**Hand-over after visit: six-wheeled rover with arm**

The customer is an engineering club at a technical university. They need one rover this year for a field-robot contest, and will build and repair it themselves. It drives over rubble by radio, looks around, and picks up small samples with a five-axis arm and gripper.

**Driving**
- Rides over an 80 mm block under any one wheel, with the other five wheels on the ground.
- Climbs 20° slopes, turns on the spot, and reaches 0.6 m/s.
- 110 mm clear under the body.
- Coming off a ledge may put 200 N on one wheel.

**Arm**
- Picks 0.2 kg samples, up to 60 mm across, off the floor ahead of the wheels.
- Holds the same sample 500 mm ahead of the front wheels at half a metre height.

**Size and mass**
- Parked, it fits a van bay 1,300 long, 650 wide and 950 mm high.
- Two students carry it: 26 kg at most, ready to run.

**What they already own**
- Depth camera: two M3 holes 45 mm apart.
- Webcam: 1/4-20 thread.
- Lidar: 70 mm across, four M3 on a 56 mm circle. It must sit at least 650 mm above the floor to see over the barriers.
- A charger for 25.6 V packs. One charge must last an hour's run.

**Contest rules**
- A red stop button at the rear, which must survive a 200 N blow. It cuts all drives, and releasing it may start nothing.
- The arm may not drop freely when power goes.

**Conditions and service**
- Dry weather, dust and gravel.
- Runs are 20 minutes apart. A wheel motor must be changed in that time with hand tools.

**Money**
- €4,500 for everything bought or made outside, not counting the sensors they own. There is no budget for tooling that pays back over a series.

# The design

**What the rubble and the arm ask**

I size for 26 kg, or 42.5 N on each wheel if the load is even. The hard cases are 200 N on one wheel, a turn on the spot, and the arm stretched level with 0.2 kg. Below, x runs rearward from the body's middle and y sideways.

**1. Six wheels on the ground without springs**

On a rigid frame, an 80 mm block under one wheel lifts its neighbours. Springs would let the body sway under the arm. I use a rocker-bogie: each side has a rocker, with the rear wheel at one end and a two-wheel bogie at the other.

- The front and middle axles are 340 mm apart, so an 80 mm block tilts the bogie by asin(80/340) = 14°. With the rocker's own tilt the bogie turns about 18° at worst. Its stops stand at 30° and 35°.
- The rockers may swing 20° each way. A block under a rear wheel asks for asin(80/496)/2 = 5°.

**2. Keeping the body level**

Something must hold the body at the mean of the two rockers. A geared differential on the rockers' axis would take the room between battery and boards, where the leads run. A bar on the deck does the job with two links. Its 160 mm arms nearly match the 154 mm levers, so it turns 19° when the rockers turn 20°. The bar is milled acetal. A rod end on each link trims the body level.

**3. One axle through the body**

A wheel runs 259 mm from the centreline, and the axle leaves its plate at 137 mm. So 200 N bends the axle with 200 × 0.122 = 24.4 N m. Two stub pins would put that moment into the printed plates. One 12 mm hollow hardened shaft carries equal moments straight across, at 24,400/165 = 148 MPa. The differential link's pull adds about a tenth.

**4. Links that the wheels twist**

The rear wheel stands 86 mm outboard of its rocker link: 200 × 0.086 = 17 N m of torsion. Open slotted profile is soft in torsion, so the rocker links are 20 x 20 profile with two slots closed. The bogie links see 52 mm and stay open.

**5. Turning without steering**

Four steered wheels would need four more drives, and the budget speaks against them. The rover skids. The axles' distances from the middle of the turn add up to 0.671 m. At a friction of 0.8 the scrub is 0.8 × 42.5 × 2 × 0.671 = 46 N m. Over the 518 mm track that asks 1.9 N m of each wheel. The 20° slope asks 87 N × 0.065/6 = 0.94 N m. The gear motors give 2.4 N m rated and 3.6 N m peak, at 100 rpm.

**6. A wheel that comes off in minutes**

A wheel on the gearbox shaft would load the gearbox's own bearings. Instead a steel hub runs in two 6801 bearings in an aluminium housing, and slides on the motor's flat. With the wheel off, four screws free the motor, which draws out inward. The 130 mm tyres are airless urethane, so they can't puncture. They are cast cold in a printed mould whose core plates serve all six.

**7. Frame and walls for a single rover**

A welded frame needs a jig and can't be changed later. Sawn 20 x 20 profile, screws and slot nuts need no jig, and brackets can be shifted along it. Unloaded walls are 2 mm acrylic. The rear panel with the stop button is 2 mm aluminium, borne by rails on all four sides. The floor is closed 1.5 mm aluminium: skid plate, and heat sink for the converters.

**8. The arm, axis by axis**

Estimated masses are 0.65 kg for the upper arm and 0.8 kg for everything beyond the elbow, about 0.3 kg of it in the hand.

| Axis | Needs | Has, rated / peak | Carried by |
|---|---|---|---|
| Yaw, on a 20° slope | (6.4 + 0.4) × sin 20° = 2.3 N m | 3 / 6 N m | slewing ring, 60 N m tilting |
| Shoulder | 9.81 × (0.2 × 0.74 + 0.8 × 0.52 + 0.65 × 0.13) = 6.4 N m | 7 / 16 N m | two 6805 bearings |
| Elbow | 9.81 × (0.2 × 0.44 + 0.8 × 0.23) = 2.7 N m | 3.7 / 8.4 N m | servo horn and idler bearing |
| Wrist roll and pitch | 9.81 × (0.2 × 0.186 + 0.3 × 0.1) = 0.66 N m | 0.9 / 2.5 N m | a 6705 bearing each |
| Gripper | about 2 N of sample | 0.9/(2 × 0.0125) = 36 N a finger | racks in slideways |

The shoulder servo is fixed last. It hangs on its trunnion, is shimmed to milled pads, and is then screwed fast, so its own bearing isn't forced.

**9. Power and the stop**

The lithium iron phosphate pack holds 25.6 × 9.6 = 246 Wh. At 2.3 kg it sits at the rear and offsets part of the arm's weight. The stop button breaks a latch relay, which only the start button pulls in again. Relays then cut wheels and servos and short them, so the arm sinks damped. Brakes on the joints would add mass and cost.

**10. Leads across moving joints**

Wheel looms are clipped under the middle rails and arch freely to the brackets. Three arm leads leave a spout on the deck. They are clamped at the turret, the elbow block or the forearm, with a free loop across each axis they pass.

**Making it, one off**

- Frame, suspension and arm links: 6063 profile, sawn, then drilled or tapped where end screws go. It asks for square ends.
- Panels, shelves, plates: laser-cut acrylic or 5052 sheet. Only the tray, battery straps and elbow fork are folded.
- Knuckles, brackets, turret, arm holders: printed PETG, with layers along the load where the shape allows. Bearing seats are bored afterwards, and threads are metal inserts.
- Racks and pinion: sintered PA12, for teeth and sliding faces.
- Hubs, housings, trunnions, turntable, bar post: turned.
- Bought: motors, servos, bearings, slewing ring, battery, converters, computer, radio, switches, screws.

**Assembly**

1. Bore the printed seats, mill the turret's pads, set the inserts.
2. Join the two end frames with the lower and middle rails.
3. Fit the floor with battery, converters and boards, then the upper shelf, then the top rails.
4. Fit the arm's base. The coupling hub is clamped before its drum closes over it.
5. Fit panels and deck, leaving those that hinder wiring until last.
6. Fit pivot plates and axle. Build each side with its three wheels on the bench and slide it on.
7. Fit the differential bar and links; trim the body level.
8. Build the arm from turret to fingers. The racks stand at a 44 mm opening when the pinion goes in.
9. Add sensor posts, looms and leads. Test the stop with the wheels lifted.

**Check against the brief**

- Van bay: met. 1,174 of 1,300 mm long with the arm ahead, 578 of 650 mm over the wheels, about 830 of 950 mm high over the arm's leads.
- Mass 26 kg: to be weighed. The budget is 20 kg, or about 23 kg with prints counted solid.
- 80 mm block: the joints allow it. The climb is to be tested, since the block is higher than the 65 mm wheel radius.
- 20° slope and turning: the torque is there; grip is to be tested. The wheelbase exceeds the track, so turns scrub the tyres.
- 0.6 m/s: 0.68 m/s at rated speed; to be tested loaded.
- 110 mm clear: met under the body, with nearly 129 mm below the screw heads. The motor sleeves are only 43 mm up, so rubble must pass between them.
- 200 N on a wheel: the axle holds, at about 163 MPa with the link's pull; even unhardened, such steel yields only above 340 MPa. Printed stops see about 18 MPa, or 27 MPa at the rocker when a front wheel takes the blow with its bogie on the stop; to be tested. The printed sockets and brackets are still to be worked out for it.
- Reach: met. The pads reach 604 mm ahead of the front tyres. At the asked 500 mm the elbow is bent, and the shoulder needs 9.81 × (0.2 × 0.63 + 0.8 × 0.44 + 0.65 × 0.10) = 5.3 N m of its rated 7. At full stretch the rated torque is only 9% above the need, on estimated masses.
- Floor pick: met. With the shoulder leaning about 85° forward and the forearm pointing straight down, the fingertips touch the floor 160 mm ahead of the tyres.
- 60 mm samples: met, 72 mm opening.
- Lidar height: met, its seat is at 749 mm, with 650 asked. The webcam and a raised arm shade parts of its view.
- Owned sensors: met, with two M3 holes 45 mm apart, a 1/4-20 screw, and four M3 holes on a 56 mm circle. The charger suits the pack's voltage; its lead may need a plug for the two-pin socket.
- One hour: to be tested. Computer and radio take 30 W, which leaves about 200 W for the rest. All six motors at rated load would take 288 W. The average over a run must be worked out; above 200 W the pack must grow.
- Stop: met in the circuit. The main relay cuts wheels, servos and yaw motor, and releasing starts nothing. The 200 N blow is to be tested.
- Arm at power loss: sinks damped, to be tested.
- Standing on a slope without power: missed. The rover creeps, the price of having no brakes, and could run onto whoever pressed the stop behind it. Before release it must get wheel brakes that hold it without power; the model doesn't have them yet. Two are too few: at even load and a friction of 0.8 they hold 2 × 42.5 × cos 20° × 0.8 = 64 N of the slope's 87 N. Nor can a brake simply go on behind each motor: the motors end 9.5 mm outside the frame, and the middle ones rise beside it when their wheels climb. To be worked out are which wheels get a brake, where it sits, and how the stop circuit feeds and drops it.
- Dust: the wheel and pivot bearings have rubber seals, but the slewing ring has none and the lower side bays are open; to be tested. The bays need covers that clear the looms and middle motors, and the ring a seal; neither is in the model yet.
- Motor change in 20 minutes: to be tested.
- €4,500: not costed. Everything bought or made outside must be priced before ordering. Skid steering, stock profile, printed joints and laser-cut sheet serve it.

design.py (build123d, millimetres) builds the pieces and their assembly, and ends with product, the parts list, where each made piece names the folder of its shop programs. Part 1 of 5:

FILE: design.py
"""Six-wheel rocker-bogie rover with a five-axis arm. The front is at -x; the left side is at -y."""

import math
from collections import namedtuple
from contextlib import contextmanager

from build123d import *


# ---- Slotted profile 20 x 20, slot 6, and what fits it
BAR = 20
BAR_R = 1.5
SLOT = 6.2
LIP = 1.6
SLOT_DEPTH = 6.1
CHAMBER = 11.5
SLOT_SKIN = 1.3  # over a closed slot
CORE_HOLE = 4.2
END_TAP = 15
HEAD_BORE = 10
SOCKET = 32  # across a printed socket
SOCKET_PLAY = 0.3
CORNER_T = 3  # cast corner bracket
CORNER_HOLE = 11.5
SHEET = 2
THIN_SHEET = 1.5  # floor, tray and shelf
LEAD = 0.5  # lead-in at seats and sockets
PRESS = 0.08  # by which a bored seat in plastic is smaller than its bearing
TIGHT = 0.01  # by which a bearing is tight on a shaft or in a metal seat
PLUG_GRIP = 0.04
GLUE_GAP = 0.1
CLEAR = {2.5: 2.9, 3: 3.4, 4: 4.5, 5: 5.5, 6: 6.6}
PITCH = {2.5: 0.45, 3: 0.5, 4: 0.7, 5: 0.8, 6: 1, 6.35: 1.27, 12: 1, 16: 1, 22: 1.5}
INSERT_LENGTH = {3: 4, 4: 6, 6: 12}
WASHERS = {5: (5.3, 10, 1), 6: (6.4, 12, 1.6)}  # ISO 7089
BEARINGS = {  # bore, outside, width, inner ring
    "608": (8, 22, 7, 12.5), "6001": (12, 28, 8, 17.1), "6705": (25, 32, 4, 27.6), "6801": (12, 21, 5, 14.9), "6805": (25, 37, 7, 28.8)}
DOWEL = (3, 10)  # ISO 2338

# ---- Body
BODY_L = 600
BODY_W = 260
BODY_H = 220
BODY_Z = 134
DECK_Z = BODY_Z + BODY_H
POST_X = (BODY_L - BAR) / 2
RAIL_Y = (BODY_W - BAR) / 2
RAIL_Z = (BODY_Z + BAR / 2, BODY_Z + BODY_H / 2, DECK_Z - BAR / 2)
SPLIT_Z = RAIL_Z[1] + BAR / 2  # between the upper and the lower panels
SEAM = 0.5
UPPER_H = DECK_Z - SPLIT_Z - SEAM
LOWER_H = SPLIT_Z - BODY_Z
UPPER_SCREWS = [(-68, UPPER_H - BAR / 2), (68, UPPER_H - BAR / 2), (-RAIL_Y, 33), (RAIL_Y, 33)]
LOWER_SCREWS = [(y, z) for z in (BAR / 2, LOWER_H - BAR / 2) for y in (-100, 100)]
REAR_LOWER_SCREWS = [(y, UPPER_H - z) for y, z in UPPER_SCREWS]  # at the rear the taller panel is on top
STRAP_X = 243
SIDE_SCREWS = [(x, UPPER_H - BAR / 2) for x in (-STRAP_X, 0, STRAP_X)] + [(-POST_X, 33), (POST_X, 33)]
DECK_SCREWS = [(x, y) for x in (-250, -100, 230) for y in (-RAIL_Y, RAIL_Y)]
FLOOR_SCREWS = [(x, y) for x in (-240, 0, 240) for y in (-RAIL_Y, RAIL_Y)]
FLOOR = (BODY_L - BAR - 4, BODY_W - 4)  # ends under the rails
GROMMET_AT = (130, 0)
SPOUT_AT = (-135, -95)
SPOUT = (22, 17, 48)  # outside, bore, length
SPOUT_LEAN = 30
RISER_X = -141  # where the leads rise to it, behind the arm's rail
SPOUT_LEADS = {"shoulder": (6, (0, 3.6)), "elbow": (5, (-2.8, -2.9)), "wrist": (4, (3.2, -2.9))}  # diameter and place
SPOUT_BUSH = (18.4, 3, 43)  # outside, thickness, place along the spout
GROMMET_HOLE = 25
DEPTH_CAMERA = (25, 84, 24)
DEPTH_CAMERA_Z = 25  # above the panel's lower edge
DEPTH_CAMERA_SCREWS = [(-22.5, DEPTH_CAMERA_Z), (22.5, DEPTH_CAMERA_Z)]
STOP_AT, STOP_HOLE = (0, 60), 22.3  # on the rear panel
SWITCH_AT, SWITCH_HOLE = (-85, 60), 12.2
START_AT, START_HOLE = (-46, 60), 16.2
CHARGE_AT, CHARGE_HOLE = (65, 60), 16.2

# ---- Wheels; z of their pieces runs outward from the gear motor's face
WHEEL_D = 130
WHEEL_W = 60
AXLE_Z = WHEEL_D / 2
WHEEL_X = {"front": -320, "middle": 20, "rear": 346}
MOTOR_Y = 250
WHEEL_IN = -21
RIM_D = 62
RIM_KEYS = (6, 4, 1.5)  # count, width and height of the ribs in the tyre's bore, each under a spoke
KEY_PLAY = 0.1
KEY_BACKING = 2  # of the wheel centre behind their grooves
TYRE_GRIP = 1  # by which the tyre is stretched on its centre
TYRE_BORE = RIM_D - TYRE_GRIP
RIM_BEAD = (63.6, 2.4)  # keeps the tyre from walking inboard
RIM_LIP = (66, 3)
RIM_WALL = 2.8
SPOKES = 24
CORE_DRAFT = 1  # of the tyre's cells, from each sidewall to the middle
TREAD_BARS = 22
TREAD_DEPTH = 3
SIPES = (7, 7.5, 1.6, 1.2)  # count, pitch, width and depth of the crossed cuts in each bar of the front tyres
MOTOR_D = 36  # 36 mm planetary head: boss 22, four M3 on 28, shaft 8 with a flat at 7
MOTOR_L = 110.5
MOTOR_BOSS = 22
MOTOR_CIRCLE = 28
SHAFT_D = 8
SHAFT_L = 20
SHAFT_FLAT = 3  # from the axis
NOSE_D = 44.6
NOSE_END = 18
NOSE_PLAY = 0.05
SLEEVE_RING = 7  # what stays of a sleeve behind its air windows
HOUSING_D = (34, 38)  # body and collar of the wheel bearings' housing
HOUSING_L = 20
HOUSING_PILOT = MOTOR_BOSS + 0.03
HOUSING_BORE = 19  # between the seats
WHEEL_BEARINGS = (5.5, HOUSING_L - BEARINGS["6801"][2])  # where each begins
HOUSING_LAND = (WHEEL_BEARINGS[0] + BEARINGS["6801"][2], WHEEL_BEARINGS[1])
NOSE_SCREWS = (0, 180, 270)
NOSE_SEAT = 21.5  # radius at which their heads bear
HUB_Z = (3, HOUSING_L, 21, 29)  # journal, shoulder, flange, end
HUB_D = (BEARINGS["6801"][0] + TIGHT, 15, 21)
HUB_GROOVE = (11.5, 1.1)  # for a circlip DIN 471, 12 x 1
HUB_PLAY = 0.1  # of the D bore on the motor's shaft
HUB_RELIEF = (8.5, 2.5)  # clears the round of that shaft
HUB_SUNK = 4  # in the wheel centre
HUB_CIRCLE = 15
HUB_TAP = 4.5
WEB_T = 4.4
FACE_T = 5
COLUMN_W = 44.6
CORNER_TAIL, MIDDLE_TAIL = -98, -92  # where the sleeves end

# ---- Rocker and bogie
PIVOT_X = 84
PIVOT_Z = 222
ROCKER_Y = 173  # plane of the rocker's links
BOGIE_Y = 207  # plane of the bogie's links
ROCKER_FALL = 12
ROCKER_ARM = 239
REAR_ARM = 250
BOGIE_FALL = 28
BOGIE_X = PIVOT_X - ROCKER_ARM * math.cos(math.radians(ROCKER_FALL))
BOGIE_Z = PIVOT_Z - ROCKER_ARM * math.sin(math.radians(ROCKER_FALL))
ROCKER_SWING = 20
BOGIE_SWING = (-30, 35)  # middle wheel up, front wheel up
Socket = namedtuple("Socket", "floor mouth screw")  # along the link, from its pivot
HUB_SOCKET = Socket(30, 66, 49)
END_SOCKET = Socket(28, 60, 45)
REAR_SOCKET = Socket(REAR_ARM, 215, 231)
KNUCKLE_FRONT = Socket(28, 63, 45)
KNUCKLE_REAR = Socket(28, 55, 42)
FRONT_SOCKET = Socket(140, 100, 118)
MIDDLE_SOCKET = Socket(172, 134, 150)
KNUCKLE_R = 27
SHIM_T = 1
PLATE_T = 7
PLATE_SEAT = 3.5
PLATE_SCREWS = [(x, z - PIVOT_Z) for x in (-22, 22) for z in RAIL_Z[:2]]
LEVER_Y = BODY_W / 2 + PLATE_T + SHIM_T
LEVER_T = 12
LEVER_R = 33
LEVER_NUT_SEAT = 4
SLEEVE_D = (12, 22, 8)  # shank, collar and nose of the sleeve that carries a link on its lever
SLEEVE_Z = (LEVER_NUT_SEAT, LEVER_T, LEVER_T + 1.5, 19)
SLEEVE_BORE = 6.1
LEVER_BOSS = ROCKER_Y - SOCKET / 2 - LEVER_Y
LEVER_SCREWS = [(x, y) for x in (-19, 19) for y in (-8, 8)]
HUB_END = 208
OUTER_BEARING_Y = 196
AXLE_L = 407
AXLE_TAP = 14
AXLE_BORE = 5  # a hollow shaft
Dogs = namedtuple("Dogs", "inner outer angle")  # two opposite sectors that stop a pivot
ROCKER_DOGS = Dogs(17.5, 30, 36)
BOGIE_DOGS = Dogs(14, 24, 50)
DOG_BITE = 5
DOG_PLAY = 0.5
BOGIE_PIN = (60, 11)  # shoulder and thread
BOGIE_BEARINGS = (0, 23)  # from the knuckle's inner face
BOGIE_NUT_SEAT = 3.4
PIVOT_CAPS = {"rocker": (45, 11.2, "6001"), "bogie": (32, 13.8, "608")}  # outside, the hole that passes the screw's head, and the bearing under it
PIVOT_CAP_T = (1.2, 1.6)  # face, and spigot in the bearing's seat
SPACERS = {  # outside, bore, length
    "axle_spacer": (16, 12.2, OUTER_BEARING_Y - LEVER_Y - BEARINGS["6001"][2]),
    "bogie_spacer": (12, 8.2, BOGIE_BEARINGS[1] - BEARINGS["608"][2]),
    "wheel_spacer": (15, 12.2, HOUSING_LAND[1] - HOUSING_LAND[0]),
}

# ---- Differential
DIFF_X = -50
DIFF_ARM = 160
DIFF_Z = 362
DIFF_T = 24
DIFF_TAB = 8
DIFF_STEP = 140
DIFF_R = (27, 10)  # at the pivot, at the ends
DIFF_WINDOW = (42, 120, 16)  # from, to, width
DIFF_THROUGH = 24
CAP_SCREWS = [(x, y) for x in (-14, 14) for y in (-14, 14)]
CAP_T = 3
CAP_TAP = 9
POST_FLANGE = (50, 3.5)
POST_SCREWS = [(0, -19), (0, 19), (-19, 0)]  # two in the deck rail, one in the stay
POST_NECK = (16, DIFF_Z + DIFF_T - 2 * BEARINGS["6001"][2] - DECK_Z)
POST_JOURNAL = (11.99, DIFF_Z + DIFF_T - DECK_Z - 0.5)
BALL_W = 9
LINK_Z = DIFF_Z + DIFF_TAB + WASHERS[6][2] + BALL_W / 2
LINK_L = PIVOT_X - DIFF_X
LINK_NOSE = 25  # from the rod end's centre
LINK_T = 14

# ---- Arm base
YAW_X = -228
BASE_X = (-BODY_L / 2, -150)
BASE_W = 160
BASE_T = 6
BASE_RAIL_X = BASE_X[1] - BAR / 2
BASE_SCREWS = [(x - YAW_X, y) for x in (-POST_X, BASE_RAIL_X) for y in (-68, 68)]
DRUM_H = 22
RING = (55, 120, 15)  # slewing ring: M5 on 65 inside, on 105 outside
RING_CIRCLES = (65, 105)
RING_SINK = 5.4
RING_Z = DECK_Z + BASE_T + DRUM_H
TABLE_T = 5
TABLE_LAND = (78, 1)
TABLE_PILOT = (54.95, 4)
TABLE_SPIGOT = (20, 2)  # centres the turret
TABLE_ANGLES = (0, 45, 135, 180, 225, 315)
COUPLING_D = 32  # an Oldham coupling: a clamp hub on the motor, a sliding disc, and a tongue under the turntable
COUPLING_Z = 364
COUPLING_HUB = 12
COUPLING_DISC = 16
COUPLING_SLOT = (8, 5.5)  # width and depth
COUPLING_TONGUE = (COUPLING_SLOT[0] - 0.02, 5)
COUPLING_RELIEF = 14  # parts the hub's tongue into a lug on each jaw
COUPLING_SLIT = (1, 3.5)  # its width, and the hinge that it leaves
COUPLING_SCREW = (5, 9.5, COUPLING_HUB / 2)  # where its head bears
COUPLING_SINK = 8
TABLE_BOSS = COUPLING_TONGUE[1] + 0.5
DRUM_RECESS = (26, 18, 3)  # width, height and depth
DRUM_KEY_HOLE = 5  # passes a hexagon key to the coupling's screw, and no finger
DRUM_BORE = 92
DRUM_POCKETS = (0, 45, 90, 135)  # in its wall, between the screws
YAW_SWING = 140  # to each hard stop; the controller turns back 5 degrees before it
YAW_DOG = Dogs(38, 45, 180 - YAW_SWING)  # at the vane's right, against a lug as wide at the drum's left
YAW_DOG_DROP = 15
VANE_T = 3
VANE_FIN = (30, 1.6, 16.5)  # radius, thickness and drop
VANE_SCREWS = (90, 270)
HOME_ANGLE = 70  # of the sensor, and of the fin's edge when the arm points ahead
HOME_SENSOR = (24.5, 6.3, 10.8)
HOME_SLOT = 3.1
HOME_FOOT = 3.1
HOME_SCREWS = (-9.5, 9.5)

# ---- Servos: z is the output's axis, the tail points to -x; holes are (thread, place, way, depth), sockets (place, way)
Servo = namedtuple("Servo", "length width depth head horn circle thread holes sockets")
HORN_T = 3
HORN_SUNK = 2.5
HORN_PILOT = (6, 1.5)
SHOULDER_ROWS = (10, -8, -54)
SHOULDER_PAIR = (-15, 15)
SHOULDER_HOLES = [(y, z) for z in SHOULDER_ROWS for y in SHOULDER_PAIR]
ELBOW_HOLES = [(47, z) for z in (-14, 14)]
WRIST_HOLES = (12, 38)  # from the axis
WRIST_ROWS = (8, 28)  # from the front face
BIG = Servo(78, 36, 48, 18, 25, 16, 3, [(3, (z, 18, y - 24), (0, -1, 0), 8) for y, z in SHOULDER_HOLES], [((-30, -18, z), (0, -1, 0)) for z in (-16, -32)])
MEDIUM = Servo(65, 40, 46, 13, 24, 18, 2.5, [(2.5, (-x, y, z), (0, 0, way), 5.5) for x, y in ELBOW_HOLES for z, way in ((0, -1), (-46, 1))] + [(4, (0, 0, -47), (0, 0, 1), 8)], [((-32, y, -46), (0, 0, -1)) for y in (-7, 7)])
SMALL = Servo(58, 32, 36, 12, 22, 14, 2.5, [(2.5, (-x, 16 * s, -z), (0, -s, 0), 5.5) for x in WRIST_HOLES for z in WRIST_ROWS for s in (-1, 1)], [((-29, 16 * s, -18), (0, s, 0)) for s in (-1, 1)])
SERVO_PLAY = 0.3  # across a printed pocket
BUS_PLUG = (6, 12, 7)
BUS_SOCKET = 4

# ---- Shoulder and upper arm; z of their pieces runs up from the shoulder's axis
SHOULDER_X = -252
SHOULDER_Z = 488
TURRET_FOOT = RING_Z + RING[2] + TABLE_T - SHOULDER_Z
TURRET_FLOOR = 8
TURRET_R = 42
TURRET_W = 72
TURRET_ROOM = 55
TURRET_WALL_X = -29
TURRET_SLOTS = ((-12, 0, 12), 7, 22)  # places, width and height
SERVO_SHIM = 0.5
SERVO_PAD = (42, 12, 1)  # width, height and rise, under each pair of the servo's screws
SERVO_PAD_X = -BIG.width / 2 - SERVO_SHIM  # milled from the bearings' axis
SERVO_FLOAT_HOLE = 4  # lets the servo's screws follow it
UPPER_PLATE = (44, -16, 30)  # width, from, to
LOWER_PLATE = (44, -61, -47)
YOKE_W = 120
YOKE_GAP = 80
YOKE_T = 58
YOKE_FLOOR = 8
YOKE_SOCKET = Socket(82, 120, 109)
YOKE_PANEL = (50, 78)  # sunk for a cover over each trunnion
COVER_PLAY = 0.3
COVER_SCREWS = [(x, z) for x in (-15, 15) for z in (29, 39)]
COVER_EYE = 8  # for the bonding lead
TRUNNION_Y = BIG.depth / 2 + HORN_T
TRUNNION_D = (24.97, 28.5, 48)  # the journal slides into its bearing
TRUNNION_FLOAT = 0.5  # between its shoulder and that bearing
TRUNNION_Z = (TURRET_W / 2 + TRUNNION_FLOAT - TRUNNION_Y, YOKE_GAP / 2 + YOKE_FLOOR - TRUNNION_Y, YOKE_GAP / 2 + YOKE_FLOOR + 4 - TRUNNION_Y)
TRUNNION_CIRCLE = 38
TRUNNION_SINK = (6, 4.5)
HORN_DOWELS = [(-BIG.circle / 2, 0), (BIG.circle / 2, 0)]
DOWEL_OUT = 4
BLOCK_SOCKET = Socket(202, 152, 163)
BLOCK_X = (-34, 28)
BLOCK_Z = (174, 269)
BLOCK_W = 56
BLOCK_EYE = 22
ELBOW_X = -31
ELBOW_Z = 291
FORK_DROP = ELBOW_Z - BLOCK_Z[1]
FORK_BASE = (13, 50)
FORK_R = 2
FORK_NECK_R = 2  # in the corner under each cheek
FORK_CHEEK = [(FORK_BASE[0], -16), (-20, -16), (-20, 20), (20, 20), (22, -6), (FORK_BASE[1], -14)]
FORK_SCREWS = [(x, y) for x in (23, 42) for y in (-20, 20)]
FORK_SPARE_HOLES = [(x, z) for x in (-14, 14) for z in (-10, 14)]
IDLER = (4, 13, 5)
IDLER_SEAT = 12.99

# ---- Forearm; x of its pieces runs forward from the elbow's axis
DROOP = 3
ARM_H = 38
ELBOW_SOCKET = Socket(60, 100, 80)
ROLL_SOCKET = Socket(150, 118, 134)
CRADLE_WALL = 4
CRADLE_FRONT = 2.4
CRADLE_WINDOW = ((-31, -6), (-11, 0))  # along the forearm from the servo's face, and upward
WRIST_RING = (19, 5.6)  # radius and thickness of the wall that holds a bearing round a wrist servo's horn
WRIST_GAP = 0.4
ROLL_SLIDE = 5  # by which the roll servo slides forward into that wall
ROLL_X = 202
ROLL_WINDOW = (24, 14, 31)  # width, height and place, in the wall before the roll servo
PITCH_X = ROLL_X + HORN_T + 7 + SMALL.length - SMALL.head
PITCH_ARM_T = 6
GRIP_X = 344
MODULE = 1.25
PINION_TEETH = 20
PINION_R = MODULE * PINION_TEETH / 2
BACKLASH = 0.25
PINION_FACE = (10.5, 21.5)  # from the gripper servo's face
PINION_SEAT = 15
GUIDE_W = 110
GUIDE_H = 43
GUIDE_FRONT = 31
GUIDE_WEB = 2.4
RACK_FRONT = 28
RACK_BACK = 18
RACK_SPAN = (-44, 19.5)
RACK_RIB = (14, 2)  # length and root radius of the rib that braces the carrier
RACK_STOP = (sum(PINION_FACE) / 2, 6, GUIDE_H / 2 + 3)  # the screw that ends a rack's stroke
SLIDE_PLAY = 0.25
JAW = 22  # from the middle to each pad, as it stands
JAW_STROKE = 36
PAD = (72, 32, 1.5)
FINGER_X = 32
FINGER_L = 104
FINGER_H = 36
FINGER_ROOT = 22
FINGER_WALL = 2.4
TONGUE = (16, (6, 15), 22)  # length, from and to across, height
TONGUE_SCREWS = [(FINGER_X + 9, z) for z in (-6, 6)]

# ---- Grips on the arm's leads
SQUEEZE = 0.6  # by which a bush, clamp or tie is narrower than its lead
CLAMPS = {"shoulder": {"shoulder": 0}, "elbow": {"elbow": 3, "wrist": -3}, "forearm": {"wrist": 0}}  # the leads of each, and their places across it
CLAMP = (10, 30, 3.5)  # along the leads, across them, and the thickness of its ears
CLAMP_WALL = 2.4
CLAMP_SCREWS = [(0, -11), (0, 11)]
CLAMP_SEAT = 3
ARM_TIE_LEADS = {"wrist": -3.5, "elbow": 3.5}  # their places across the upper arm's right face

# ---- Sensor frame
TIE = (3.6, 1)
TIE_Z = 624
WEBCAM_LEAD = 3
FERRITE = (9, 14)  # moulded on that lead
FERRITE_RISE = 22  # above its plug
MAST_X = 85
MAST_H = 390
SHELF_Z = 515
SHELF_ARM = 100
SHELF_FRONT = MAST_X - SHELF_ARM
SHELF_SCREWS = [(x, y) for x in (SHELF_FRONT, MAST_X) for y in (-95, 95)]
USB_HUB = (58, 166, 18)
USB_HUB_X = 34
USB_HUB_SCREWS = [(0, -60), (0, 60)]
USB_PORTS = [70, 54, 38, 6, -10, -35, -62]
USB_USED = (70, 54, 38, -35)
USB_PLUG_L = 32
LIDAR_D = 70
LIDAR_SOCKET = Socket(0, -43, -27)
LIDAR_SEAT = 5
LIDAR_CIRCLE = 56
CAMERA_SEAT = 6
CAMERA_SCREW_X = -19
CAMERA_TAB = (3, 22, 13)  # thickness, length and the drop of its screw, on the post's front
DRIVER = (50, 28, 96)
DRIVER_AT = (11, 438)
DRIVER_SCREWS = [(0, -44), (0, 44)]
HANGER_SCREWS = [(x, SHELF_Z - DRIVER_AT[1]) for x in (-8, 16)]

# ---- Inside the body
BATTERY = (150, 170, 75)
BATTERY_X = 198
BATTERY_BED = 2
BATTERY_EAR = 5
BATTERY_SCREWS = [(x, y) for x in (-45, 45) for y in (-100, 100)]
STRAP_W = 20
STRAP_SPAN = 216
STRAP_PAD = (150, 6, 4)  # length, free and squeezed thickness
BEND_R = 2
BUFFER = 15
TRAY_X = -130
TRAY = (250, 200, 42)
TRAY_FOOT = 22
TRAY_SCREWS = [(x, y) for x in (-138, 138) for y in (-80, 80)]
TRAY_VENTS = ((-45, 45), (70, 20))  # places and size in each wall
TRAY_TOP = BODY_Z + BUFFER + TRAY[2]
STANDOFF = 10
BOARD_T = 1.6
BOARD_INSET = 4.5
BOARDS = {"Driver board": (72, 64), "Power board": (124, 116), "Control board": (96, 72), "Arm board": (76, 80)}
BOARD_PLACES = {
    **{station: ("Driver board", x, -62) for station, x in zip(WHEEL_X, (-80, 0, 80))},
    "power": ("Power board", -54, 34),
    "control": ("Control board", 66, 46),
}
ARM_BOARD_AT = (68, -50)  # on the floor
BOARD_PLUGS = {  # the middle of each connector
    "Driver board": {"supply": (-29, 0), "left": (4, -23), "right": (4, 25), "signals": (29, 0)},
    "Power board": {"battery": (46, 16), "charge": (52, -2), "switch": (-53, 13), "stop": (-37, 6), "logic": (-53, -1), "start": (-44, 46), "safety": (46, 44), "brake": (56, -26),
                    **{load: (x, -43) for load, x in zip(("front", "servos", "stepper", "middle", "rear"), range(-44, 45, 22))}},
    "Control board": {"front": (-14, 23), "middle": (-14, -23), "rear": (26, 23), "stepper": (14, -23), "safety": (-38, 8), "home": (-38, -10), "usb": (47, 0)},
    "Arm board": {"supply": (-31, 14), "brake": (31, 20), "data": (31, -8), **{lead: (x, -29) for lead, x in zip(SPOUT_LEADS, (-18, 0, 18))}},
}
LOOM_D, LEAD_D = 8, 5  # a wrapped loom, and the unwrapped lead of the right front wheel
CLIP_DROP = 25  # from the middle rail to the loom
CLIP_W = 14
CLIP_SCREW = (12, 3.5)  # place and seat
MAIN_FUSE_AT = (24, 16)  # on the power board
CONVERTERS = {"Servo converter": ((74, 74, 30), (-185, 0)), "Logic converter": ((46, 74, 20), (-80, 0))}  # size and place
CONVERTER_SCREWS = [(0, -31), (0, 31)]
UPPER_SHELF_X = (5, 250)
UPPER_SHELF_SCREWS = [(x, y) for x in (20, 230) for y in (-RAIL_Y, RAIL_Y)]
UPPER_SHELF_WINDOWS = [((45, -18), (56, 52)), ((106, 0), (46, 190)), ((185, 0), (56, 190))]  # place and size
COMPUTER = (100, 110, 46)
RADIO = (60, 84, 24)
BUS_ADAPTER = (48, 20, 15)
SHELF_UNITS = {  # place and screws
    "Computer": ((185, 0), [(x, y) for x in (-40, 40) for y in (-45, 45)]),
    "Radio": ((45, 52), [(0, -30), (0, 30)]),
    "Bus adapter": ((45, -60), [(-16, 0), (16, 0)]),
}

PROFILES = {  # length, tapped ends, cross holes for end screws
    "corner_post": (BODY_H, (), [z - BODY_Z for z in RAIL_Z]),
    "cross_rail": (BODY_W - 2 * BAR, (0, 1), []),
    "deck_rail": (BODY_W - 2 * BAR, (0, 1), [BODY_W / 2 - BAR]),
    "stay_rail": (DIFF_X - BASE_RAIL_X - BAR, (0, 1), []),
    "side_rail": (BODY_L - 2 * BAR, (), []),
    "top_rail": (BODY_L - 2 * BAR, (), [x + BODY_L / 2 - BAR for x in (BASE_RAIL_X, DIFF_X)]),
    "sensor_post": (MAST_H, (1,), [SHELF_Z - DECK_Z]),
    "shelf_arm": (SHELF_ARM, (), [BAR / 2]),
    "rocker_front_link": (ROCKER_ARM - HUB_SOCKET.floor - END_SOCKET.floor, (), []),
    "rocker_rear_link": (REAR_SOCKET.floor - HUB_SOCKET.floor, (), []),
    "bogie_front_link": (FRONT_SOCKET.floor - KNUCKLE_FRONT.floor, (), []),
    "bogie_rear_link": (MIDDLE_SOCKET.floor - KNUCKLE_REAR.floor, (), []),
    "upper_arm": (BLOCK_SOCKET.floor - YOKE_SOCKET.floor, (), []),
    "forearm": (ROLL_SOCKET.floor - ELBOW_SOCKET.floor, (), []),
}
CLOSED_PROFILES = ("rocker_front_link", "rocker_rear_link")  # the wheels twist these, so they are of the kind whose upper and lower slots are closed

X, Y, Z = Vector(1, 0, 0), Vector(0, 1, 0), Vector(0, 0, 1)
CUT = Mode.SUBTRACT
STANDING = (Align.CENTER, Align.CENTER, Align.MIN)


# ================================================================ Features
def facing(at, way, x_dir=None):
    return Location(Plane(origin=at, z_dir=way, x_dir=x_dir))


def polar(r, angle):
    return r * math.cos(math.radians(angle)), r * math.sin(math.radians(angle))


def circle_of(d, count=4, start=45):
    return [polar(d / 2, start + k * 360 / count) for k in range(count)]


def tangent(point, r, side, centre=(0, 0)):
    """Where a line from the point touches the circle."""
    dx, dy = point[0] - centre[0], point[1] - centre[1]
    x, y = polar(r, math.degrees(math.atan2(dy, dx) + side * math.acos(r / math.hypot(dx, dy))))
    return centre[0] + x, centre[1] + y


def outline(*points, mode=Mode.ADD):
    turn = sum(a[0] * b[1] - a[1] * b[0] for a, b in zip(points, points[1:] + points[:1]))
    Polygon(*(points if turn > 0 else points[::-1]), align=None, mode=mode)


def block(x, y, z, mode=Mode.ADD):
    """A box between limits; a single number is a width about the middle."""
    limits = [sorted(v) if isinstance(v, tuple) else (-v / 2, v / 2) for v in (x, y, z)]
    with Locations(tuple((a + b) / 2 for a, b in limits)):
        Box(*(b - a for a, b in limits), mode=mode)


def boss(d, at, way, length, mode=Mode.ADD):
    with Locations(facing(at, way)):
        Cylinder(d / 2, length, align=STANDING, mode=mode)


def bore(d, at, way, depth, lead=0):
    boss(d, at, way, depth, CUT)
    if lead:
        with Locations(facing(at, way)):
            Cone(d / 2 + lead, d / 2, lead, align=STANDING, mode=CUT)


def insert_hole(thread, at, way, beyond=3):
    bore(thread + 1, at, way, INSERT_LENGTH[thread] + beyond)


def tapped_hole(thread, at, way, depth):
    """A blind thread, with the tap drill's run-on and point."""
    core, run_on = thread - PITCH[thread], depth + 3 * PITCH[thread]
    bore(thread, at, way, depth)
    bore(core, at, way, run_on)
    with Locations(facing(Vector(at) + Vector(way) * run_on, way)):
        Cone(core / 2, 0, 0.3 * core, align=STANDING, mode=CUT)


def socket(size, *sides):
    """The pocket for a profile along x. Its screws draw the profile against the walls on these sides."""
    shift, across = sum(sides, Vector()) * (-SOCKET_PLAY / 2), BAR + SOCKET_PLAY
    way = 1 if size.mouth > size.floor else -1
    with Locations(shift):
        block((size.floor, size.mouth), across, across, CUT)
        mouth = [Wire.make_rect(w, w, Plane.YZ.offset(x)) for w, x in ((across, size.mouth - way * LEAD), (across + 2 * LEAD, size.mouth))]
        add(Solid.make_loft(mouth, True), mode=CUT)
    for side in sides:
        bore(CLEAR[5], X * size.screw + side * (BAR / 2), side, SOCKET / 2)
        bore(WASHERS[5][1] + 1, X * size.screw + side * (SOCKET / 2), side, SOCKET / 2)


def pocket(x, y, floor, mouth):
    """A seat between limits in x and y that is entered along z, with a lead-in."""
    (a, b), (c, d) = [v if isinstance(v, tuple) else (-v / 2, v / 2) for v in (x, y)]
    block(x, y, (floor, mouth), CUT)
    levels = ((0, mouth - math.copysign(LEAD, mouth - floor)), (2 * LEAD, mouth))
    add(Solid.make_loft([Wire.make_rect(b - a + more, d - c + more, Plane(Pos((a + b) / 2, (c + d) / 2, z))) for more, z in levels], True), mode=CUT)


def socket_block(start, end, r=3):
    with BuildSketch(Plane.YZ.offset(start)) as section:
        RectangleRounded(SOCKET, SOCKET, r)
    add(Solid.extrude(section.sketch.face(), X * (end - start)))


def sectors(inner, outer, angle, middle, z, height, mode=Mode.ADD):
    with BuildSketch(Plane.XY.offset(z)) as pair:
        for centre in (middle, middle + 180):
            outline(*(polar(2 * outer, centre + a) for a in (-angle / 2, 0, angle / 2)), (0, 0))
        Circle(inner, mode=CUT)
        Circle(outer, mode=Mode.INTERSECT)
    extrude(pair.sketch, amount=height, dir=Z, mode=mode)


def dog_recesses(dogs, swing, z):
    """The two recesses in which a pair of dogs swings so many degrees in all."""
    sectors(dogs.inner - DOG_PLAY, dogs.outer + DOG_PLAY, dogs.angle + swing, 90, z, DOG_BITE + DOG_PLAY, CUT)


def turned(*points):
    """A body of revolution about z, from its (radius, z) corners."""
    with BuildSketch(Plane.XZ) as half:
        outline(*points)
    revolve(half.sketch, Axis.Z)


def swept(start, angle, *points):
    """A part of such a body, from a start through an angle."""
    with BuildSketch(Plane.XZ.rotated((0, 0, start))) as half:
        outline(*points)
    revolve(half.sketch, Axis.Z, angle)


def steps(start, *stages, edge=LEAD):
    """Corners of a stepped shaft from (diameter, end) stages, with its outer edges chamfered."""
    points, z = [], start
    for k, (d, end) in enumerate(stages):
        rises = k == 0 or stages[k - 1][0] < d
        falls = k == len(stages) - 1 or stages[k + 1][0] < d
        points += [(d / 2 - edge, z), (d / 2, z + edge)] if rises else [(d / 2, z)]
        points += [(d / 2, end - edge), (d / 2 - edge, end)] if falls else [(d / 2, end)]
        z = end
    return [(0, start), *points, (0, z)]


def pierce(points, d):
    with Locations(*points):
        Circle(d / 2, mode=CUT)


def board_holes(name):
    length, width = BOARDS[name]
    return [(x * (length / 2 - BOARD_INSET), y * (width / 2 - BOARD_INSET)) for x in ((-1, 0, 1) if length > 90 else (-1, 1)) for y in (-1, 1)]


def windows(points, size, r=8):
    with Locations(*points):
        RectangleRounded(*size, r, mode=CUT)


# ================================================================ Profiles
def profile_section(name):
    face, floor = BAR / 2, BAR / 2 - SLOT_DEPTH
    half = [(face, SLOT / 2), (face - LIP, SLOT / 2), (face - LIP, CHAMBER / 2), (floor + 3, CHAMBER / 2), (floor, CHAMBER / 2 - 3)]
    with BuildSketch() as section:
        RectangleRounded(BAR, BAR, BAR_R)
        Circle(CORE_HOLE / 2, mode=CUT)
        with PolarLocations(0, 4):
            outline(*half, *[(x, -y) for x, y in half[::-1]], mode=CUT)
        if name in CLOSED_PROFILES:
            with PolarLocations(face - LIP + SLOT_SKIN / 2, 2):
                Rectangle(SLOT_SKIN, SLOT)
    return section.sketch


def make_profile(name):
    length, ends, crossed = PROFILES[name]
    with BuildPart() as bar:
        extrude(profile_section(name), amount=length)
        for end in ends:
            bore(5, (0, 0, end * length), Z * (1 - 2 * end), END_TAP)
        for z in crossed:
            bore(CLEAR[5], (0, -BAR / 2, z), Y, BAR)
            bore(HEAD_BORE, (0, -BAR / 2, z), Y, SLOT_DEPTH)
    return bar.part


# ================================================================ Panels and sheet metal
def make_front_upper_panel():
    with BuildPart() as panel:
        with BuildSketch():
            RectangleRounded(BODY_W, UPPER_H, 2, align=(Align.CENTER, Align.MIN))
            pierce(UPPER_SCREWS, CLEAR[5])
        extrude(amount=SHEET)
    return panel.part


def make_front_lower_panel():
    with BuildPart() as panel:
        with BuildSketch():
            RectangleRounded(BODY_W, LOWER_H, 2, align=(Align.CENTER, Align.MIN))
            pierce(LOWER_SCREWS, CLEAR[5])
            pierce(DEPTH_CAMERA_SCREWS, CLEAR[3])
        extrude(amount=SHEET)
    return panel.part


def make_rear_upper_panel():
    """Aluminium, and borne by rails on all four sides, for a blow on the stop button."""
    with BuildPart() as panel:
        with BuildSketch():
            RectangleRounded(BODY_W, LOWER_H, 2, align=(Align.CENTER, Align.MIN))
            pierce(LOWER_SCREWS, CLEAR[5])
            for at, d in ((STOP_AT, STOP_HOLE), (SWITCH_AT, SWITCH_HOLE), (START_AT, START_HOLE), (CHARGE_AT, CHARGE_HOLE)):
                pierce([at], d)
        extrude(amount=SHEET)
    return panel.part


def make_rear_lower_panel():
    with BuildPart() as panel:
        with BuildSketch():
            RectangleRounded(BODY_W, UPPER_H, 2, align=(Align.CENTER, Align.MIN))
            pierce(REAR_LOWER_SCREWS, CLEAR[5])
            with Locations((0, (UPPER_H + BAR) / 2)), GridLocations(20, 0, 7, 1):
                SlotOverall(50, 6, rotation=90, mode=CUT)  # vents
        extrude(amount=SHEET)
    return panel.part


def make_side_panel():
    with BuildPart() as panel:
        with BuildSketch():
            RectangleRounded(BODY_L, UPPER_H, 2, align=(Align.CENTER, Align.MIN))
            pierce(SIDE_SCREWS, CLEAR[5])
        extrude(amount=SHEET)
    return panel.part


def make_deck():
    with BuildPart() as deck:
        with BuildSketch() as plan:
            Rectangle(BODY_L, BODY_W)
            with Locations((BASE_X[0], 0)):
                Rectangle(2 * (BASE_X[1] - BASE_X[0] + 1), BASE_W + 2, mode=CUT)
            with Locations((MAST_X, -BODY_W / 2), (MAST_X, BODY_W / 2)):
                Rectangle(3 * BAR + 4, 2 * BAR + 4, mode=CUT)
            fillet(plan.vertices(), 2)
            pierce(DECK_SCREWS, CLEAR[5])
            pierce([GROMMET_AT, SPOUT_AT], GROMMET_HOLE)
            pierce([(DIFF_X, 0)], POST_FLANGE[0] + 2)
            with Locations((SHELF_UNITS["Computer"][0][0] + 25, 0)), GridLocations(14, 0, 5, 1):
                SlotOverall(70, 5, rotation=90, mode=CUT)  # vents over the computer
        extrude(amount=SHEET)
    return deck.part


def make_cable_spout():
    outside, inside, length = SPOUT
    lean = (math.sin(math.radians(SPOUT_LEAN)), 0, math.cos(math.radians(SPOUT_LEAN)))
    with BuildPart() as spout:
        boss(outside, Vector(lean) * -10, lean, length + 10)
        split(bisect_by=Plane.XY)
        boss(GROMMET_HOLE + 4, (0, 0, 0), Z, 2)
        boss(GROMMET_HOLE - 0.2, (0, 0, 0), -Z, SHEET)
        bore(inside, Vector(lean) * length, Vector(lean) * -1, length + 15, 0.5)
        bore(SPOUT_BUSH[0], Vector(lean) * SPOUT_BUSH[2], lean, SPOUT_BUSH[1])  # groove for the bush
    return spout.part


def make_spout_bush():
    """Grips the arm's three leads, each of which is laid in through a slit."""
    outside, thickness, _ = SPOUT_BUSH
    with BuildPart() as bush:
        with BuildSketch():
            Circle(outside / 2)
            for d, (x, y) in SPOUT_LEADS.values():
                with Locations((x, y)):
                    Circle((d - SQUEEZE) / 2, mode=CUT)
                    Rectangle(outside, 0.8, rotation=math.degrees(math.atan2(y, x)), align=(Align.MIN, Align.CENTER), mode=CUT)
        extrude(amount=thickness)
    return bush.part


def make_loom_clip(d):
    """Hangs under a middle rail and pinches a loom, so that no pull reaches the board's plug."""
    (screw, seat), wall = CLIP_SCREW, 1.6
    r = d / 2 - 0.3
    with BuildPart() as clip:
        with BuildSketch(Plane.XZ):
            outline((-3, 0), (screw + 7, 0), (screw + 7, -seat), (5, -seat), (3, -seat - 2), (3, -CLIP_DROP), (-3, -CLIP_DROP))
            with Locations((0, -CLIP_DROP)):
                Circle(r + wall)
                Circle(r, mode=CUT)
                outline((-0.75 * r, 0), (0.75 * r, 0), (0.75 * r, -0.9 * r), (1.5 * r, -2 * r), (-1.5 * r, -2 * r), (-0.75 * r, -0.9 * r), mode=CUT)
        extrude(amount=CLIP_W / 2, both=True)
        bore(CLEAR[5], X * screw, -Z, seat)
    return clip.part


def arm_board_holes():
    return [(ARM_BOARD_AT[0] + x, ARM_BOARD_AT[1] + y) for x, y in board_holes("Arm board")]


def make_floor():
    """Closed all over: it is the skid plate under battery and boards, and the converters' heat sink."""
    with BuildPart() as floor:
        with BuildSketch():
            RectangleRounded(*FLOOR, 3)
            pierce(FLOOR_SCREWS, CLEAR[5])
            pierce([(BATTERY_X + x, y) for x, y in BATTERY_SCREWS] + [(TRAY_X + x, y) for x, y in TRAY_SCREWS], CLEAR[4])
            pierce([(a + x, b + y) for _, (a, b) in CONVERTERS.values() for x, y in CONVERTER_SCREWS], CLEAR[4])
            pierce(arm_board_holes(), CLEAR[3])
        extrude(amount=THIN_SHEET)
    return floor.part


def make_upper_shelf():
    with BuildPart() as shelf:
        with BuildSketch():
            with Locations((sum(UPPER_SHELF_X) / 2, 0)):
                RectangleRounded(UPPER_SHELF_X[1] - UPPER_SHELF_X[0], BODY_W - 2, 3)
            for at, size in UPPER_SHELF_WINDOWS:
                windows([at], size)
            pierce(UPPER_SHELF_SCREWS, CLEAR[5])
            pierce([(a + x, b + y) for (a, b), screws in SHELF_UNITS.values() for x, y in screws], CLEAR[3])
        extrude(amount=THIN_SHEET)
    return shelf.part


def make_hub_shelf():
    with BuildPart() as shelf:
        with BuildSketch():
            with Locations(((SHELF_FRONT + MAST_X) / 2, 0)):
                RectangleRounded(SHELF_ARM + BAR, BODY_W - 2 * BAR - 4, 3)
            pierce(SHELF_SCREWS, CLEAR[5])
            pierce([(USB_HUB_X + x, y) for x, y in USB_HUB_SCREWS], CLEAR[3])
        extrude(amount=SHEET)
    return shelf.part


def make_driver_hanger():
    top = SHELF_Z + BAR / 2 - DRIVER_AT[1]
    with BuildPart() as hanger:
        with BuildSketch():
            with Locations((0, (top - DRIVER[2] / 2 - 2) / 2)):
                RectangleRounded(DRIVER[0], top + DRIVER[2] / 2 + 2, 3)
            pierce(HANGER_SCREWS, CLEAR[5])
            pierce(DRIVER_SCREWS, CLEAR[3])
        extrude(amount=SHEET)
    return hanger.part


def make_lid_strap():  # hangs on the left side
    with BuildPart() as strap:
        with BuildSketch():
            with Locations((0, -21)):
                RectangleRounded(20, 66, 2)
            Circle(CLEAR[5] / 2, mode=CUT)
        extrude(amount=PAD[2])
    return strap.part


def hat(width, height, span, t):
    """The section of a sheet bent to a hat: outside width and height, and the span over its feet."""
    w = width / 2
    half = [(span / 2, 0), (span / 2, t), (w, t), (w, height), (-w, height), (-w, t), (-span / 2, t), (-span / 2, 0), (t - w, 0), (t - w, height - t), (w - t, height - t), (w - t, 0)]
    with BuildSketch() as section:
        outline(*half)
        for x, y, r in ((w, t, BEND_R), (w - t, height - t, BEND_R), (w, height, BEND_R + t), (w - t, 0, BEND_R + t)):
            fillet([v for v in section.vertices() if abs(abs(v.X) - x) + abs(v.Y - y) < 0.01], r)
    return section.sketch


def standoff_places():
    return [(a + x, b + y) for name, a, b in BOARD_PLACES.values() for x, y in board_holes(name)]


def tray_windows():
    """One under each board, between its standoffs."""
    return [((x, y), [side - 26 for side in BOARDS[name]]) for name, x, y in BOARD_PLACES.values()]


def make_board_tray():
    with BuildPart() as tray:
        extrude(Plane.XZ * hat(TRAY[0], TRAY[2], TRAY[0] + 2 * TRAY_FOOT, THIN_SHEET), amount=TRAY[1] / 2, both=True)
        with BuildSketch():
            with Locations(*TRAY_SCREWS):
                Circle(CLEAR[4] / 2)
            with Locations(*standoff_places()):
                Circle(CLEAR[3] / 2)
            for at, size in tray_windows():
                with Locations(at):
                    RectangleRounded(*size, 8)
        extrude(amount=TRAY[2], mode=CUT)
        with BuildSketch(Plane.YZ):
            with Locations(*[(y, TRAY[2] / 2) for y in TRAY_VENTS[0]]):
                RectangleRounded(*TRAY_VENTS[1], 8)
        extrude(amount=TRAY[0] / 2, both=True, mode=CUT)
    return tray.part


STRAP_HAT = (BATTERY[1] + 2 * SHEET + 2, BATTERY_BED + BATTERY[2] + STRAP_PAD[2] + SHEET - BATTERY_EAR, STRAP_SPAN)


def make_battery_strap():
    with BuildPart() as strap:
        extrude(Plane.XZ * hat(*STRAP_HAT, SHEET), amount=STRAP_W / 2, both=True)
        for _, y in BATTERY_SCREWS[:2]:
            bore(CLEAR[4], (y, 0, 0), Z, SHEET)
    return strap.part


def make_battery_bed():
    """Holds the pack off the floor, so that a dent there doesn't reach the cells. Its x runs across the rover, like the straps'."""
    length, width, _ = BATTERY
    with BuildPart() as bed:
        with BuildSketch():
            RectangleRounded(width + 8, length + 8, 4)
            with Locations(*[(0, x) for x, _ in BATTERY_SCREWS[::2]]):
                RectangleRounded(STRAP_SPAN, STRAP_W, 3)
            pierce([(y, x) for x, y in BATTERY_SCREWS], CLEAR[4])
        extrude(amount=BATTERY_EAR)
        for s in (-1, 1):
            block(width - 40, (s * length / 2, s * (length / 2 + 4)), (0, 16))  # end stops
        block(width + 0.6, length + 0.6, (BATTERY_BED, 16), CUT)
        with BuildSketch():
            RectangleRounded(width - 24, length - 24, 10)
        extrude(amount=BATTERY_BED, mode=CUT)
    return bed.part


def make_board(name):
    with BuildPart() as board:
        with BuildSketch():
            RectangleRounded(*BOARDS[name], 2)
            pierce(board_holes(name), 3.2)
            if name == "Power board":
                pierce([MAIN_FUSE_AT], 2.4)  # peg of the fuse holder
        extrude(amount=BOARD_T)
    return board.part


# ================================================================ Wheels
def rim_keys(more):
    """The tyre's ribs, grown by so much all round."""
    count, width, height = RIM_KEYS
    with PolarLocations(TYRE_BORE / 2, count, start_angle=180 / SPOKES):
        Rectangle(2 * (height + more), width + 2 * more)


def make_tyre(siped=False):  # cast in urethane rubber, with draft in its cells
    inner, middle, slant, spoke = TYRE_BORE / 2 + 2, 50.4, 9, 1.4
    step, groove, wave = 360 / SPOKES, 4.5, 1.4
    gap_in, gap_out = (step / 2 - math.degrees(spoke / 2 / r) for r in (inner, middle))
    with BuildPart() as tyre:
        with BuildSketch():
            Circle(WHEEL_D / 2)
            Circle(TYRE_BORE / 2, mode=CUT)
            rim_keys(0)
        extrude(amount=WHEEL_W)
        with BuildSketch(mode=Mode.PRIVATE) as cells:
            outline(polar(inner, -gap_in), polar(middle, slant - gap_out), polar(middle, slant + gap_out), polar(inner, gap_in))
            with PolarLocations(56, 1, start_angle=slant + step / 2):
                RectangleRounded(8.6, 12.8, 3)
        halves = [Solid.extrude_taper(cell, Z * WHEEL_W / 2, CORE_DRAFT) for cell in cells.sketch.faces()]
        with PolarLocations(0, SPOKES):
            add([half.fuse(half.mirror(Plane.XY.offset(WHEEL_W / 2))) for half in halves], mode=CUT)
        bore(RIM_LIP[0] + 0.2, (0, 0, WHEEL_W), -Z, RIM_LIP[1])
        with BuildSketch(Plane.YZ.offset(WHEEL_D / 2 - TREAD_DEPTH), mode=Mode.PRIVATE) as wavy:
            with BuildLine():
                for side in (-groove / 2, groove / 2):
                    for k in range(4):
                        ThreePointArc((side, WHEEL_W * k / 4), (side + wave * (-1) ** k, WHEEL_W * (k + 0.5) / 4), (side, WHEEL_W * (k + 1) / 4))
                for z in (0, WHEEL_W):
                    Line((-groove / 2, z), (groove / 2, z))
            make_face()
        with PolarLocations(0, TREAD_BARS):
            add(Solid.extrude(wavy.sketch.face(), X * 2 * TREAD_DEPTH), mode=CUT)
        if siped:
            count, pitch, width, depth = SIPES
            with BuildSketch(Plane.YZ.offset(WHEEL_D / 2 - depth), mode=Mode.PRIVATE) as crossed:
                with Locations((0, WHEEL_W / 2)), GridLocations(0, pitch, 1, count):
                    for angle in (-45, 45):
                        Rectangle(math.sqrt(2) * pitch + width, width, rotation=angle)
            with PolarLocations(0, TREAD_BARS, start_angle=180 / TREAD_BARS):
                add(Solid.extrude(crossed.sketch.face(), X * 2 * depth), mode=CUT)
    return tyre.part


def make_wheel_centre():
    top, back = WHEEL_IN + WHEEL_W, HUB_Z[3] - HUB_SUNK
    with BuildPart() as centre:
        bead, end = RIM_BEAD[0] / 2, WHEEL_IN - RIM_BEAD[1]
        turned((0, end), (RIM_D / 2 - 1, end), (bead, WHEEL_IN - 0.6), (bead, WHEEL_IN), (RIM_D / 2, WHEEL_IN),
               (RIM_D / 2, top - RIM_LIP[1]), (RIM_LIP[0] / 2, top - RIM_LIP[1]), (RIM_LIP[0] / 2, top - LEAD), (RIM_LIP[0] / 2 - LEAD, top), (0, top))
        bore(RIM_D - 2 * RIM_WALL, (0, 0, end), Z, back - end, LEAD)
        with BuildSketch(Plane.XY.offset(back)):  # hollow behind the face
            Circle(RIM_D / 2 - RIM_WALL)
            Circle(17, mode=CUT)
        extrude(amount=top - back - FACE_T, mode=CUT)
        with BuildSketch(Plane.XY.offset(end)):  # ribs behind the grooves
            rim_keys(KEY_PLAY + KEY_BACKING)
            Circle(RIM_D / 2 - RIM_WALL / 2, mode=Mode.INTERSECT)
        extrude(amount=top - FACE_T - end)
        with BuildSketch(Plane.XY.offset(end)):  # grooves for the tyre's ribs
            rim_keys(KEY_PLAY)
        extrude(amount=top - RIM_LIP[1] - end, mode=CUT)
        bore(HUB_D[2] + 0.2, (0, 0, back), Z, HUB_SUNK, LEAD)
        bore(27, (0, 0, top), -Z, top - HUB_Z[3] - WEB_T, 1)
        bore(SHAFT_D, Z * HUB_Z[3], Z, WEB_T)
        for x, y in circle_of(HUB_CIRCLE):
            bore(CLEAR[3], (x, y, HUB_Z[3]), Z, WEB_T)
    return centre.part


def hub_outline():
    return steps(HUB_Z[0], *zip(HUB_D, HUB_Z[1:]), edge=0.3)


def hub_bore():
    with BuildSketch() as section:
        Circle((SHAFT_D + HUB_PLAY) / 2)
        with Locations((SHAFT_FLAT + HUB_PLAY / 2, 0)):
            Rectangle(SHAFT_D, SHAFT_D, align=(Align.MIN, Align.CENTER), mode=CUT)
    return section.sketch

def make_wheel_hub():
    """Runs in two bearings of its own and slides on the motor's flat, so that the gearbox gives only torque."""
    with BuildPart() as hub:
        turned(*hub_outline())
        extrude(hub_bore(), amount=HUB_Z[-1], mode=CUT)
        bore(HUB_RELIEF[0], (0, 0, HUB_Z[0]), Z, HUB_RELIEF[1], 0.3)
        with BuildSketch(Plane.XY.offset(WHEEL_BEARINGS[0])):
            Circle(HUB_D[0])
            Circle(HUB_GROOVE[0] / 2, mode=CUT)
        extrude(amount=-HUB_GROOVE[1], mode=CUT)
        for x, y in circle_of(HUB_CIRCLE):
            tapped_hole(3, (x, y, HUB_Z[3]), -Z, HUB_TAP)
    return hub.part


def housing_outline():
    return steps(0, (HOUSING_D[0], NOSE_END), (HOUSING_D[1], HOUSING_L))


def nose_screw(angle, r):
    """A place on the axis of a screw that holds the housing in its bracket, facing outward."""
    return facing((*polar(r, angle), sum(HOUSING_LAND) / 2), polar(1, angle))


def make_wheel_housing():
    """Centres the gear motor on the wheel's bearings, and keeps the motor's screws and heat off the plastic."""
    _, outside, width, _ = BEARINGS["6801"]
    with BuildPart() as housing:
        turned(*housing_outline())
        bore(HOUSING_BORE, (0, 0, 0), Z, HOUSING_L)
        bore(HOUSING_PILOT, (0, 0, 0), Z, WHEEL_BEARINGS[0], 0.3)
        bore(outside - TIGHT, (0, 0, WHEEL_BEARINGS[0]), Z, width, 0.3)
        bore(outside - TIGHT, (0, 0, HOUSING_L), -Z, width, 0.3)
        for x, y in circle_of(MOTOR_CIRCLE):
            bore(CLEAR[3], (x, y, 0), Z, HOUSING_L)
        with Locations(*[nose_screw(angle, 0) for angle in NOSE_SCREWS]):
            bore(3, (0, 0, 0), Z, HOUSING_D[0] / 2)
    return housing.part


def motor_seat(tail):
    """The bracket's bores for the gear motor and the bearings' housing, and the air window under the motor."""
    bore(MOTOR_D + 0.6, (0, 0, LEAD), -Z, MOTOR_L)
    bore(HOUSING_D[0] + NOSE_PLAY, (0, 0, NOSE_END), -Z, NOSE_END, LEAD)
    with Locations(*[nose_screw(angle, 0) for angle in NOSE_SCREWS]):
        bore(CLEAR[3], (0, 0, 0), Z, NOSE_SEAT)
        bore(6.4, Z * NOSE_SEAT, Z, NOSE_D / 2 - NOSE_SEAT)
    air_window(270, tail, -40)


def air_window(angle, tail, end):
    """It widens outward, so that its edges are square to the sleeve."""
    sections = []
    for r, width in ((MOTOR_D / 2 - 4, 19), (NOSE_D / 2, 26)):
        with BuildSketch(Plane.YZ.rotated((0, 0, angle)).offset(r)) as window:
            with Locations((0, (tail + SLEEVE_RING + end) / 2)):
                RectangleRounded(width, end - tail - SLEEVE_RING, 4)
        sections.append(window.sketch.face())
    loft(sections, ruled=True, mode=CUT)


def corner_bracket(inner, top):
    """Column, gussets and motor sleeve of a front or rear wheel bracket."""
    outer, tail, cheek = BOGIE_Y + SOCKET / 2 - MOTOR_Y, CORNER_TAIL, 4
    with BuildSketch(Plane.XY.offset(inner)) as column:
        RectangleRounded(COLUMN_W, top + 6, 5, align=(Align.CENTER, Align.MIN))
    extrude(Pos(0, -6) * column.sketch, amount=outer - inner)
    boss(NOSE_D - 0.2, (0, 0, tail), Z, NOSE_END - tail)
    with BuildSketch(Plane.YZ) as gusset:
        outline((0, inner), (0, tail), (16, tail), (inner - tail + 18, inner))
    for s in (-1, 1):
        extrude(Pos(s * COLUMN_W / 2, 0, 0) * gusset.sketch, amount=cheek, dir=X * -s)
    block(COLUMN_W - cheek, (0, 15), (tail, inner))  # fills the corners between sleeve and gussets
    block(COLUMN_W - 2 * cheek, (6, NOSE_D), (tail + SLEEVE_RING, inner), CUT)  # the motor lies open between the gussets
    block(COLUMN_W - 14, (0, top - 48), (inner, outer - 7), CUT)


def make_front_bracket_left():
    link = Pos(BOGIE_X - WHEEL_X["front"], BOGIE_Z - AXLE_Z, BOGIE_Y - MOTOR_Y) * Rot(0, 0, 180)
    inner, under, top = BOGIE_Y - SOCKET / 2 - MOTOR_Y, BOGIE_Z - AXLE_Z - SOCKET / 2, 131
    with BuildPart() as bracket:
        corner_bracket(inner, top)
        block(20, (NOSE_D / 2, top), (inner, inner + 13), CUT)  # channel for the loom
        with Locations(link):
            block((FRONT_SOCKET.mouth, FRONT_SOCKET.floor + 12), SOCKET, SOCKET)
        with BuildSketch(Plane.XY.offset(inner)):  # cove under the socket
            with Locations((COLUMN_W / 2, under)):
                Rectangle(20, 20, align=(Align.MIN, Align.MAX))
                with Locations((20, -20)):
                    Circle(20, mode=CUT)
        extrude(amount=SOCKET)
        with Locations(link):
            socket(FRONT_SOCKET, Z)
        motor_seat(CORNER_TAIL)
    return bracket.part


def make_rear_bracket_left():
    link = Pos(PIVOT_X - WHEEL_X["rear"], PIVOT_Z - AXLE_Z, ROCKER_Y - MOTOR_Y) * Rot(0, 0, -ROCKER_FALL)
    inner, under, top, side, w = -68, 88, 125, ROCKER_Y - SOCKET / 2 - MOTOR_Y, COLUMN_W / 2
    with BuildPart() as bracket:
        corner_bracket(inner, top)
        block(COLUMN_W - 14, (0, top - 7), (inner + 14, BOGIE_Y + SOCKET / 2 - MOTOR_Y - 7), CUT)  # the column's top is a box
        with BuildSketch(Plane.XZ.offset(-under)):  # head that ties the socket to the column's whole width
            outline((-w, inner + 2), (-w, side), (-6, side), (w, inner - 6), (w, inner + 2))
        extrude(amount=top - 2 - under, dir=Y)
        with BuildSketch(Plane.YZ.offset(-w)):  # gusset under it
            outline((under, inner), (under, side), (under - 30, inner))
        extrude(amount=7)
        with BuildSketch(Plane(link)):
            with Locations((REAR_SOCKET.mouth, 0)):
                RectangleRounded(REAR_SOCKET.floor + 6 - REAR_SOCKET.mouth, SOCKET, 3, align=(Align.MIN, Align.CENTER))
        extrude(amount=SOCKET / 2, both=True)
        with Locations(link):
            socket(REAR_SOCKET, Z)
        motor_seat(CORNER_TAIL)
    return bracket.part


def make_middle_bracket_left():
    link = Pos(BOGIE_X - WHEEL_X["middle"], BOGIE_Z - AXLE_Z, BOGIE_Y - MOTOR_Y) * Rot(0, 0, -BOGIE_FALL)
    axle = link.inverse().position
    centre, tail, half = (axle.X, axle.Y), MIDDLE_TAIL, SOCKET / 2
    upper, lower = (MIDDLE_SOCKET.floor + 4, half), (MIDDLE_SOCKET.mouth + 20, -half)
    with BuildPart() as bracket:
        boss(NOSE_D - 0.2, (0, 0, tail), Z, NOSE_END - tail)
        with BuildSketch(Plane(link)) as web:
            outline((MIDDLE_SOCKET.mouth, -half), lower, tangent(lower, NOSE_D / 2 - 0.6, 1, centre), tangent(upper, NOSE_D / 2 - 0.6, -1, centre), upper, (MIDDLE_SOCKET.mouth, half))
            fillet(web.vertices().group_by(Axis.X)[0], 3)
        extrude(amount=half, both=True)
        with Locations(link):
            socket(MIDDLE_SOCKET, Z)
        motor_seat(tail)
        air_window(0, tail, -40)
        air_window(90, tail, BOGIE_Y - half - MOTOR_Y - 2)
    return bracket.part


def make_front_bracket_right():
    return mirror(make_front_bracket_left(), Plane.YZ)


def make_rear_bracket_right():
    return mirror(make_rear_bracket_left(), Plane.YZ)


def make_middle_bracket_right():
    return mirror(make_middle_bracket_left(), Plane.YZ)


# ================================================================ Rocker and bogie; z runs outward
def make_pivot_plate():
    low, high = BODY_Z + 2 - PIVOT_Z, SPLIT_Z - PIVOT_Z
    with BuildPart() as plate:
        with BuildSketch():
            with Locations((0, (low + high) / 2)):
                RectangleRounded(64, high - low, 3)
        extrude(amount=PLATE_T)
        block(36, (-34, RAIL_Z[1] - BAR / 2 - PIVOT_Z), (-BAR, 0))  # seat that bears under the middle rail
        bore(BEARINGS["6001"][0] + 0.1, (0, 0, PLATE_T), -Z, PLATE_T + BAR, LEAD)
        sectors(*ROCKER_DOGS, 90, PLATE_T, SHIM_T + DOG_BITE)
        for x, y in PLATE_SCREWS:
            bore(CLEAR[5], (x, y, 0), Z, PLATE_T)
            bore(HEAD_BORE + 0.5, (x, y, PLATE_SEAT), Z, PLATE_T)
    return plate.part


def make_rocker_axle():
    with BuildPart() as axle:
        Cylinder(BEARINGS["6001"][0] / 2, AXLE_L)
        Cylinder(AXLE_BORE / 2, AXLE_L, mode=CUT)
        for s in (-1, 1):
            bore(6, Z * (s * AXLE_L / 2), Z * -s, AXLE_TAP)
    return axle.part


def spacer_outline(name):
    outside, _, length = SPACERS[name]
    return steps(0, (outside, length), edge=0.2)


def make_spacer(name):
    _, inside, length = SPACERS[name]
    with BuildPart() as spacer:
        turned(*spacer_outline(name))
        bore(inside, (0, 0, 0), Z, length)
    return spacer.part


def sleeve_outline():
    return steps(SLEEVE_Z[0], *zip(SLEEVE_D, SLEEVE_Z[1:]), edge=0.2)


def make_link_spacer():
    """Its shank goes through the lever, so that the screw is tightened on steel; collar and washer take the link's moment."""
    with BuildPart() as spacer:
        turned(*sleeve_outline())
        bore(SLEEVE_BORE, (0, 0, 0), Z, SLEEVE_Z[-1])
    return spacer.part


def make_rocker_lever():
    height, tip = LINK_Z - PIVOT_Z, 14
    _, outside, width, _ = BEARINGS["6001"]
    with BuildPart() as lever:
        with BuildSketch():
            outline((LEVER_R, 0), (LEVER_R, 28), (tip, height), (-tip, height), (-LEVER_R, 28), (-LEVER_R, 0))
            Circle(LEVER_R)
            with Locations((0, height)):
                Circle(tip)
        extrude(amount=LEVER_T)
        boss(2 * LEVER_R - 2, (0, 0, 0), Z, LEVER_BOSS)
        boss(29.8, (0, 0, 0), Z, LEVER_BOSS + 2)  # pilot for the hub
        bore(22, (0, 0, 0), Z, LEVER_BOSS + 2)
        bore(outside - PRESS, (0, 0, 0), Z, width, LEAD)
        bore(SLEEVE_D[0] + 0.1, (0, height, LEVER_T), -Z, LEVER_T, LEAD)
        bore(18.6, (0, height, 0), Z, LEVER_NUT_SEAT)
        with BuildSketch() as hollow:  # in the face toward the body
            outline((22, 42), (9, height - 22), (-9, height - 22), (-22, 42))
            fillet(hollow.vertices(), 4)
        extrude(amount=5, mode=CUT)
        dog_recesses(ROCKER_DOGS, 2 * ROCKER_SWING, 0)
        for x, y in LEVER_SCREWS:
            bore(CLEAR[4], (x, y, 0), Z, LEVER_BOSS)
            bore(8, (x, y, 0), Z, LEVER_BOSS - 14)
    return lever.part
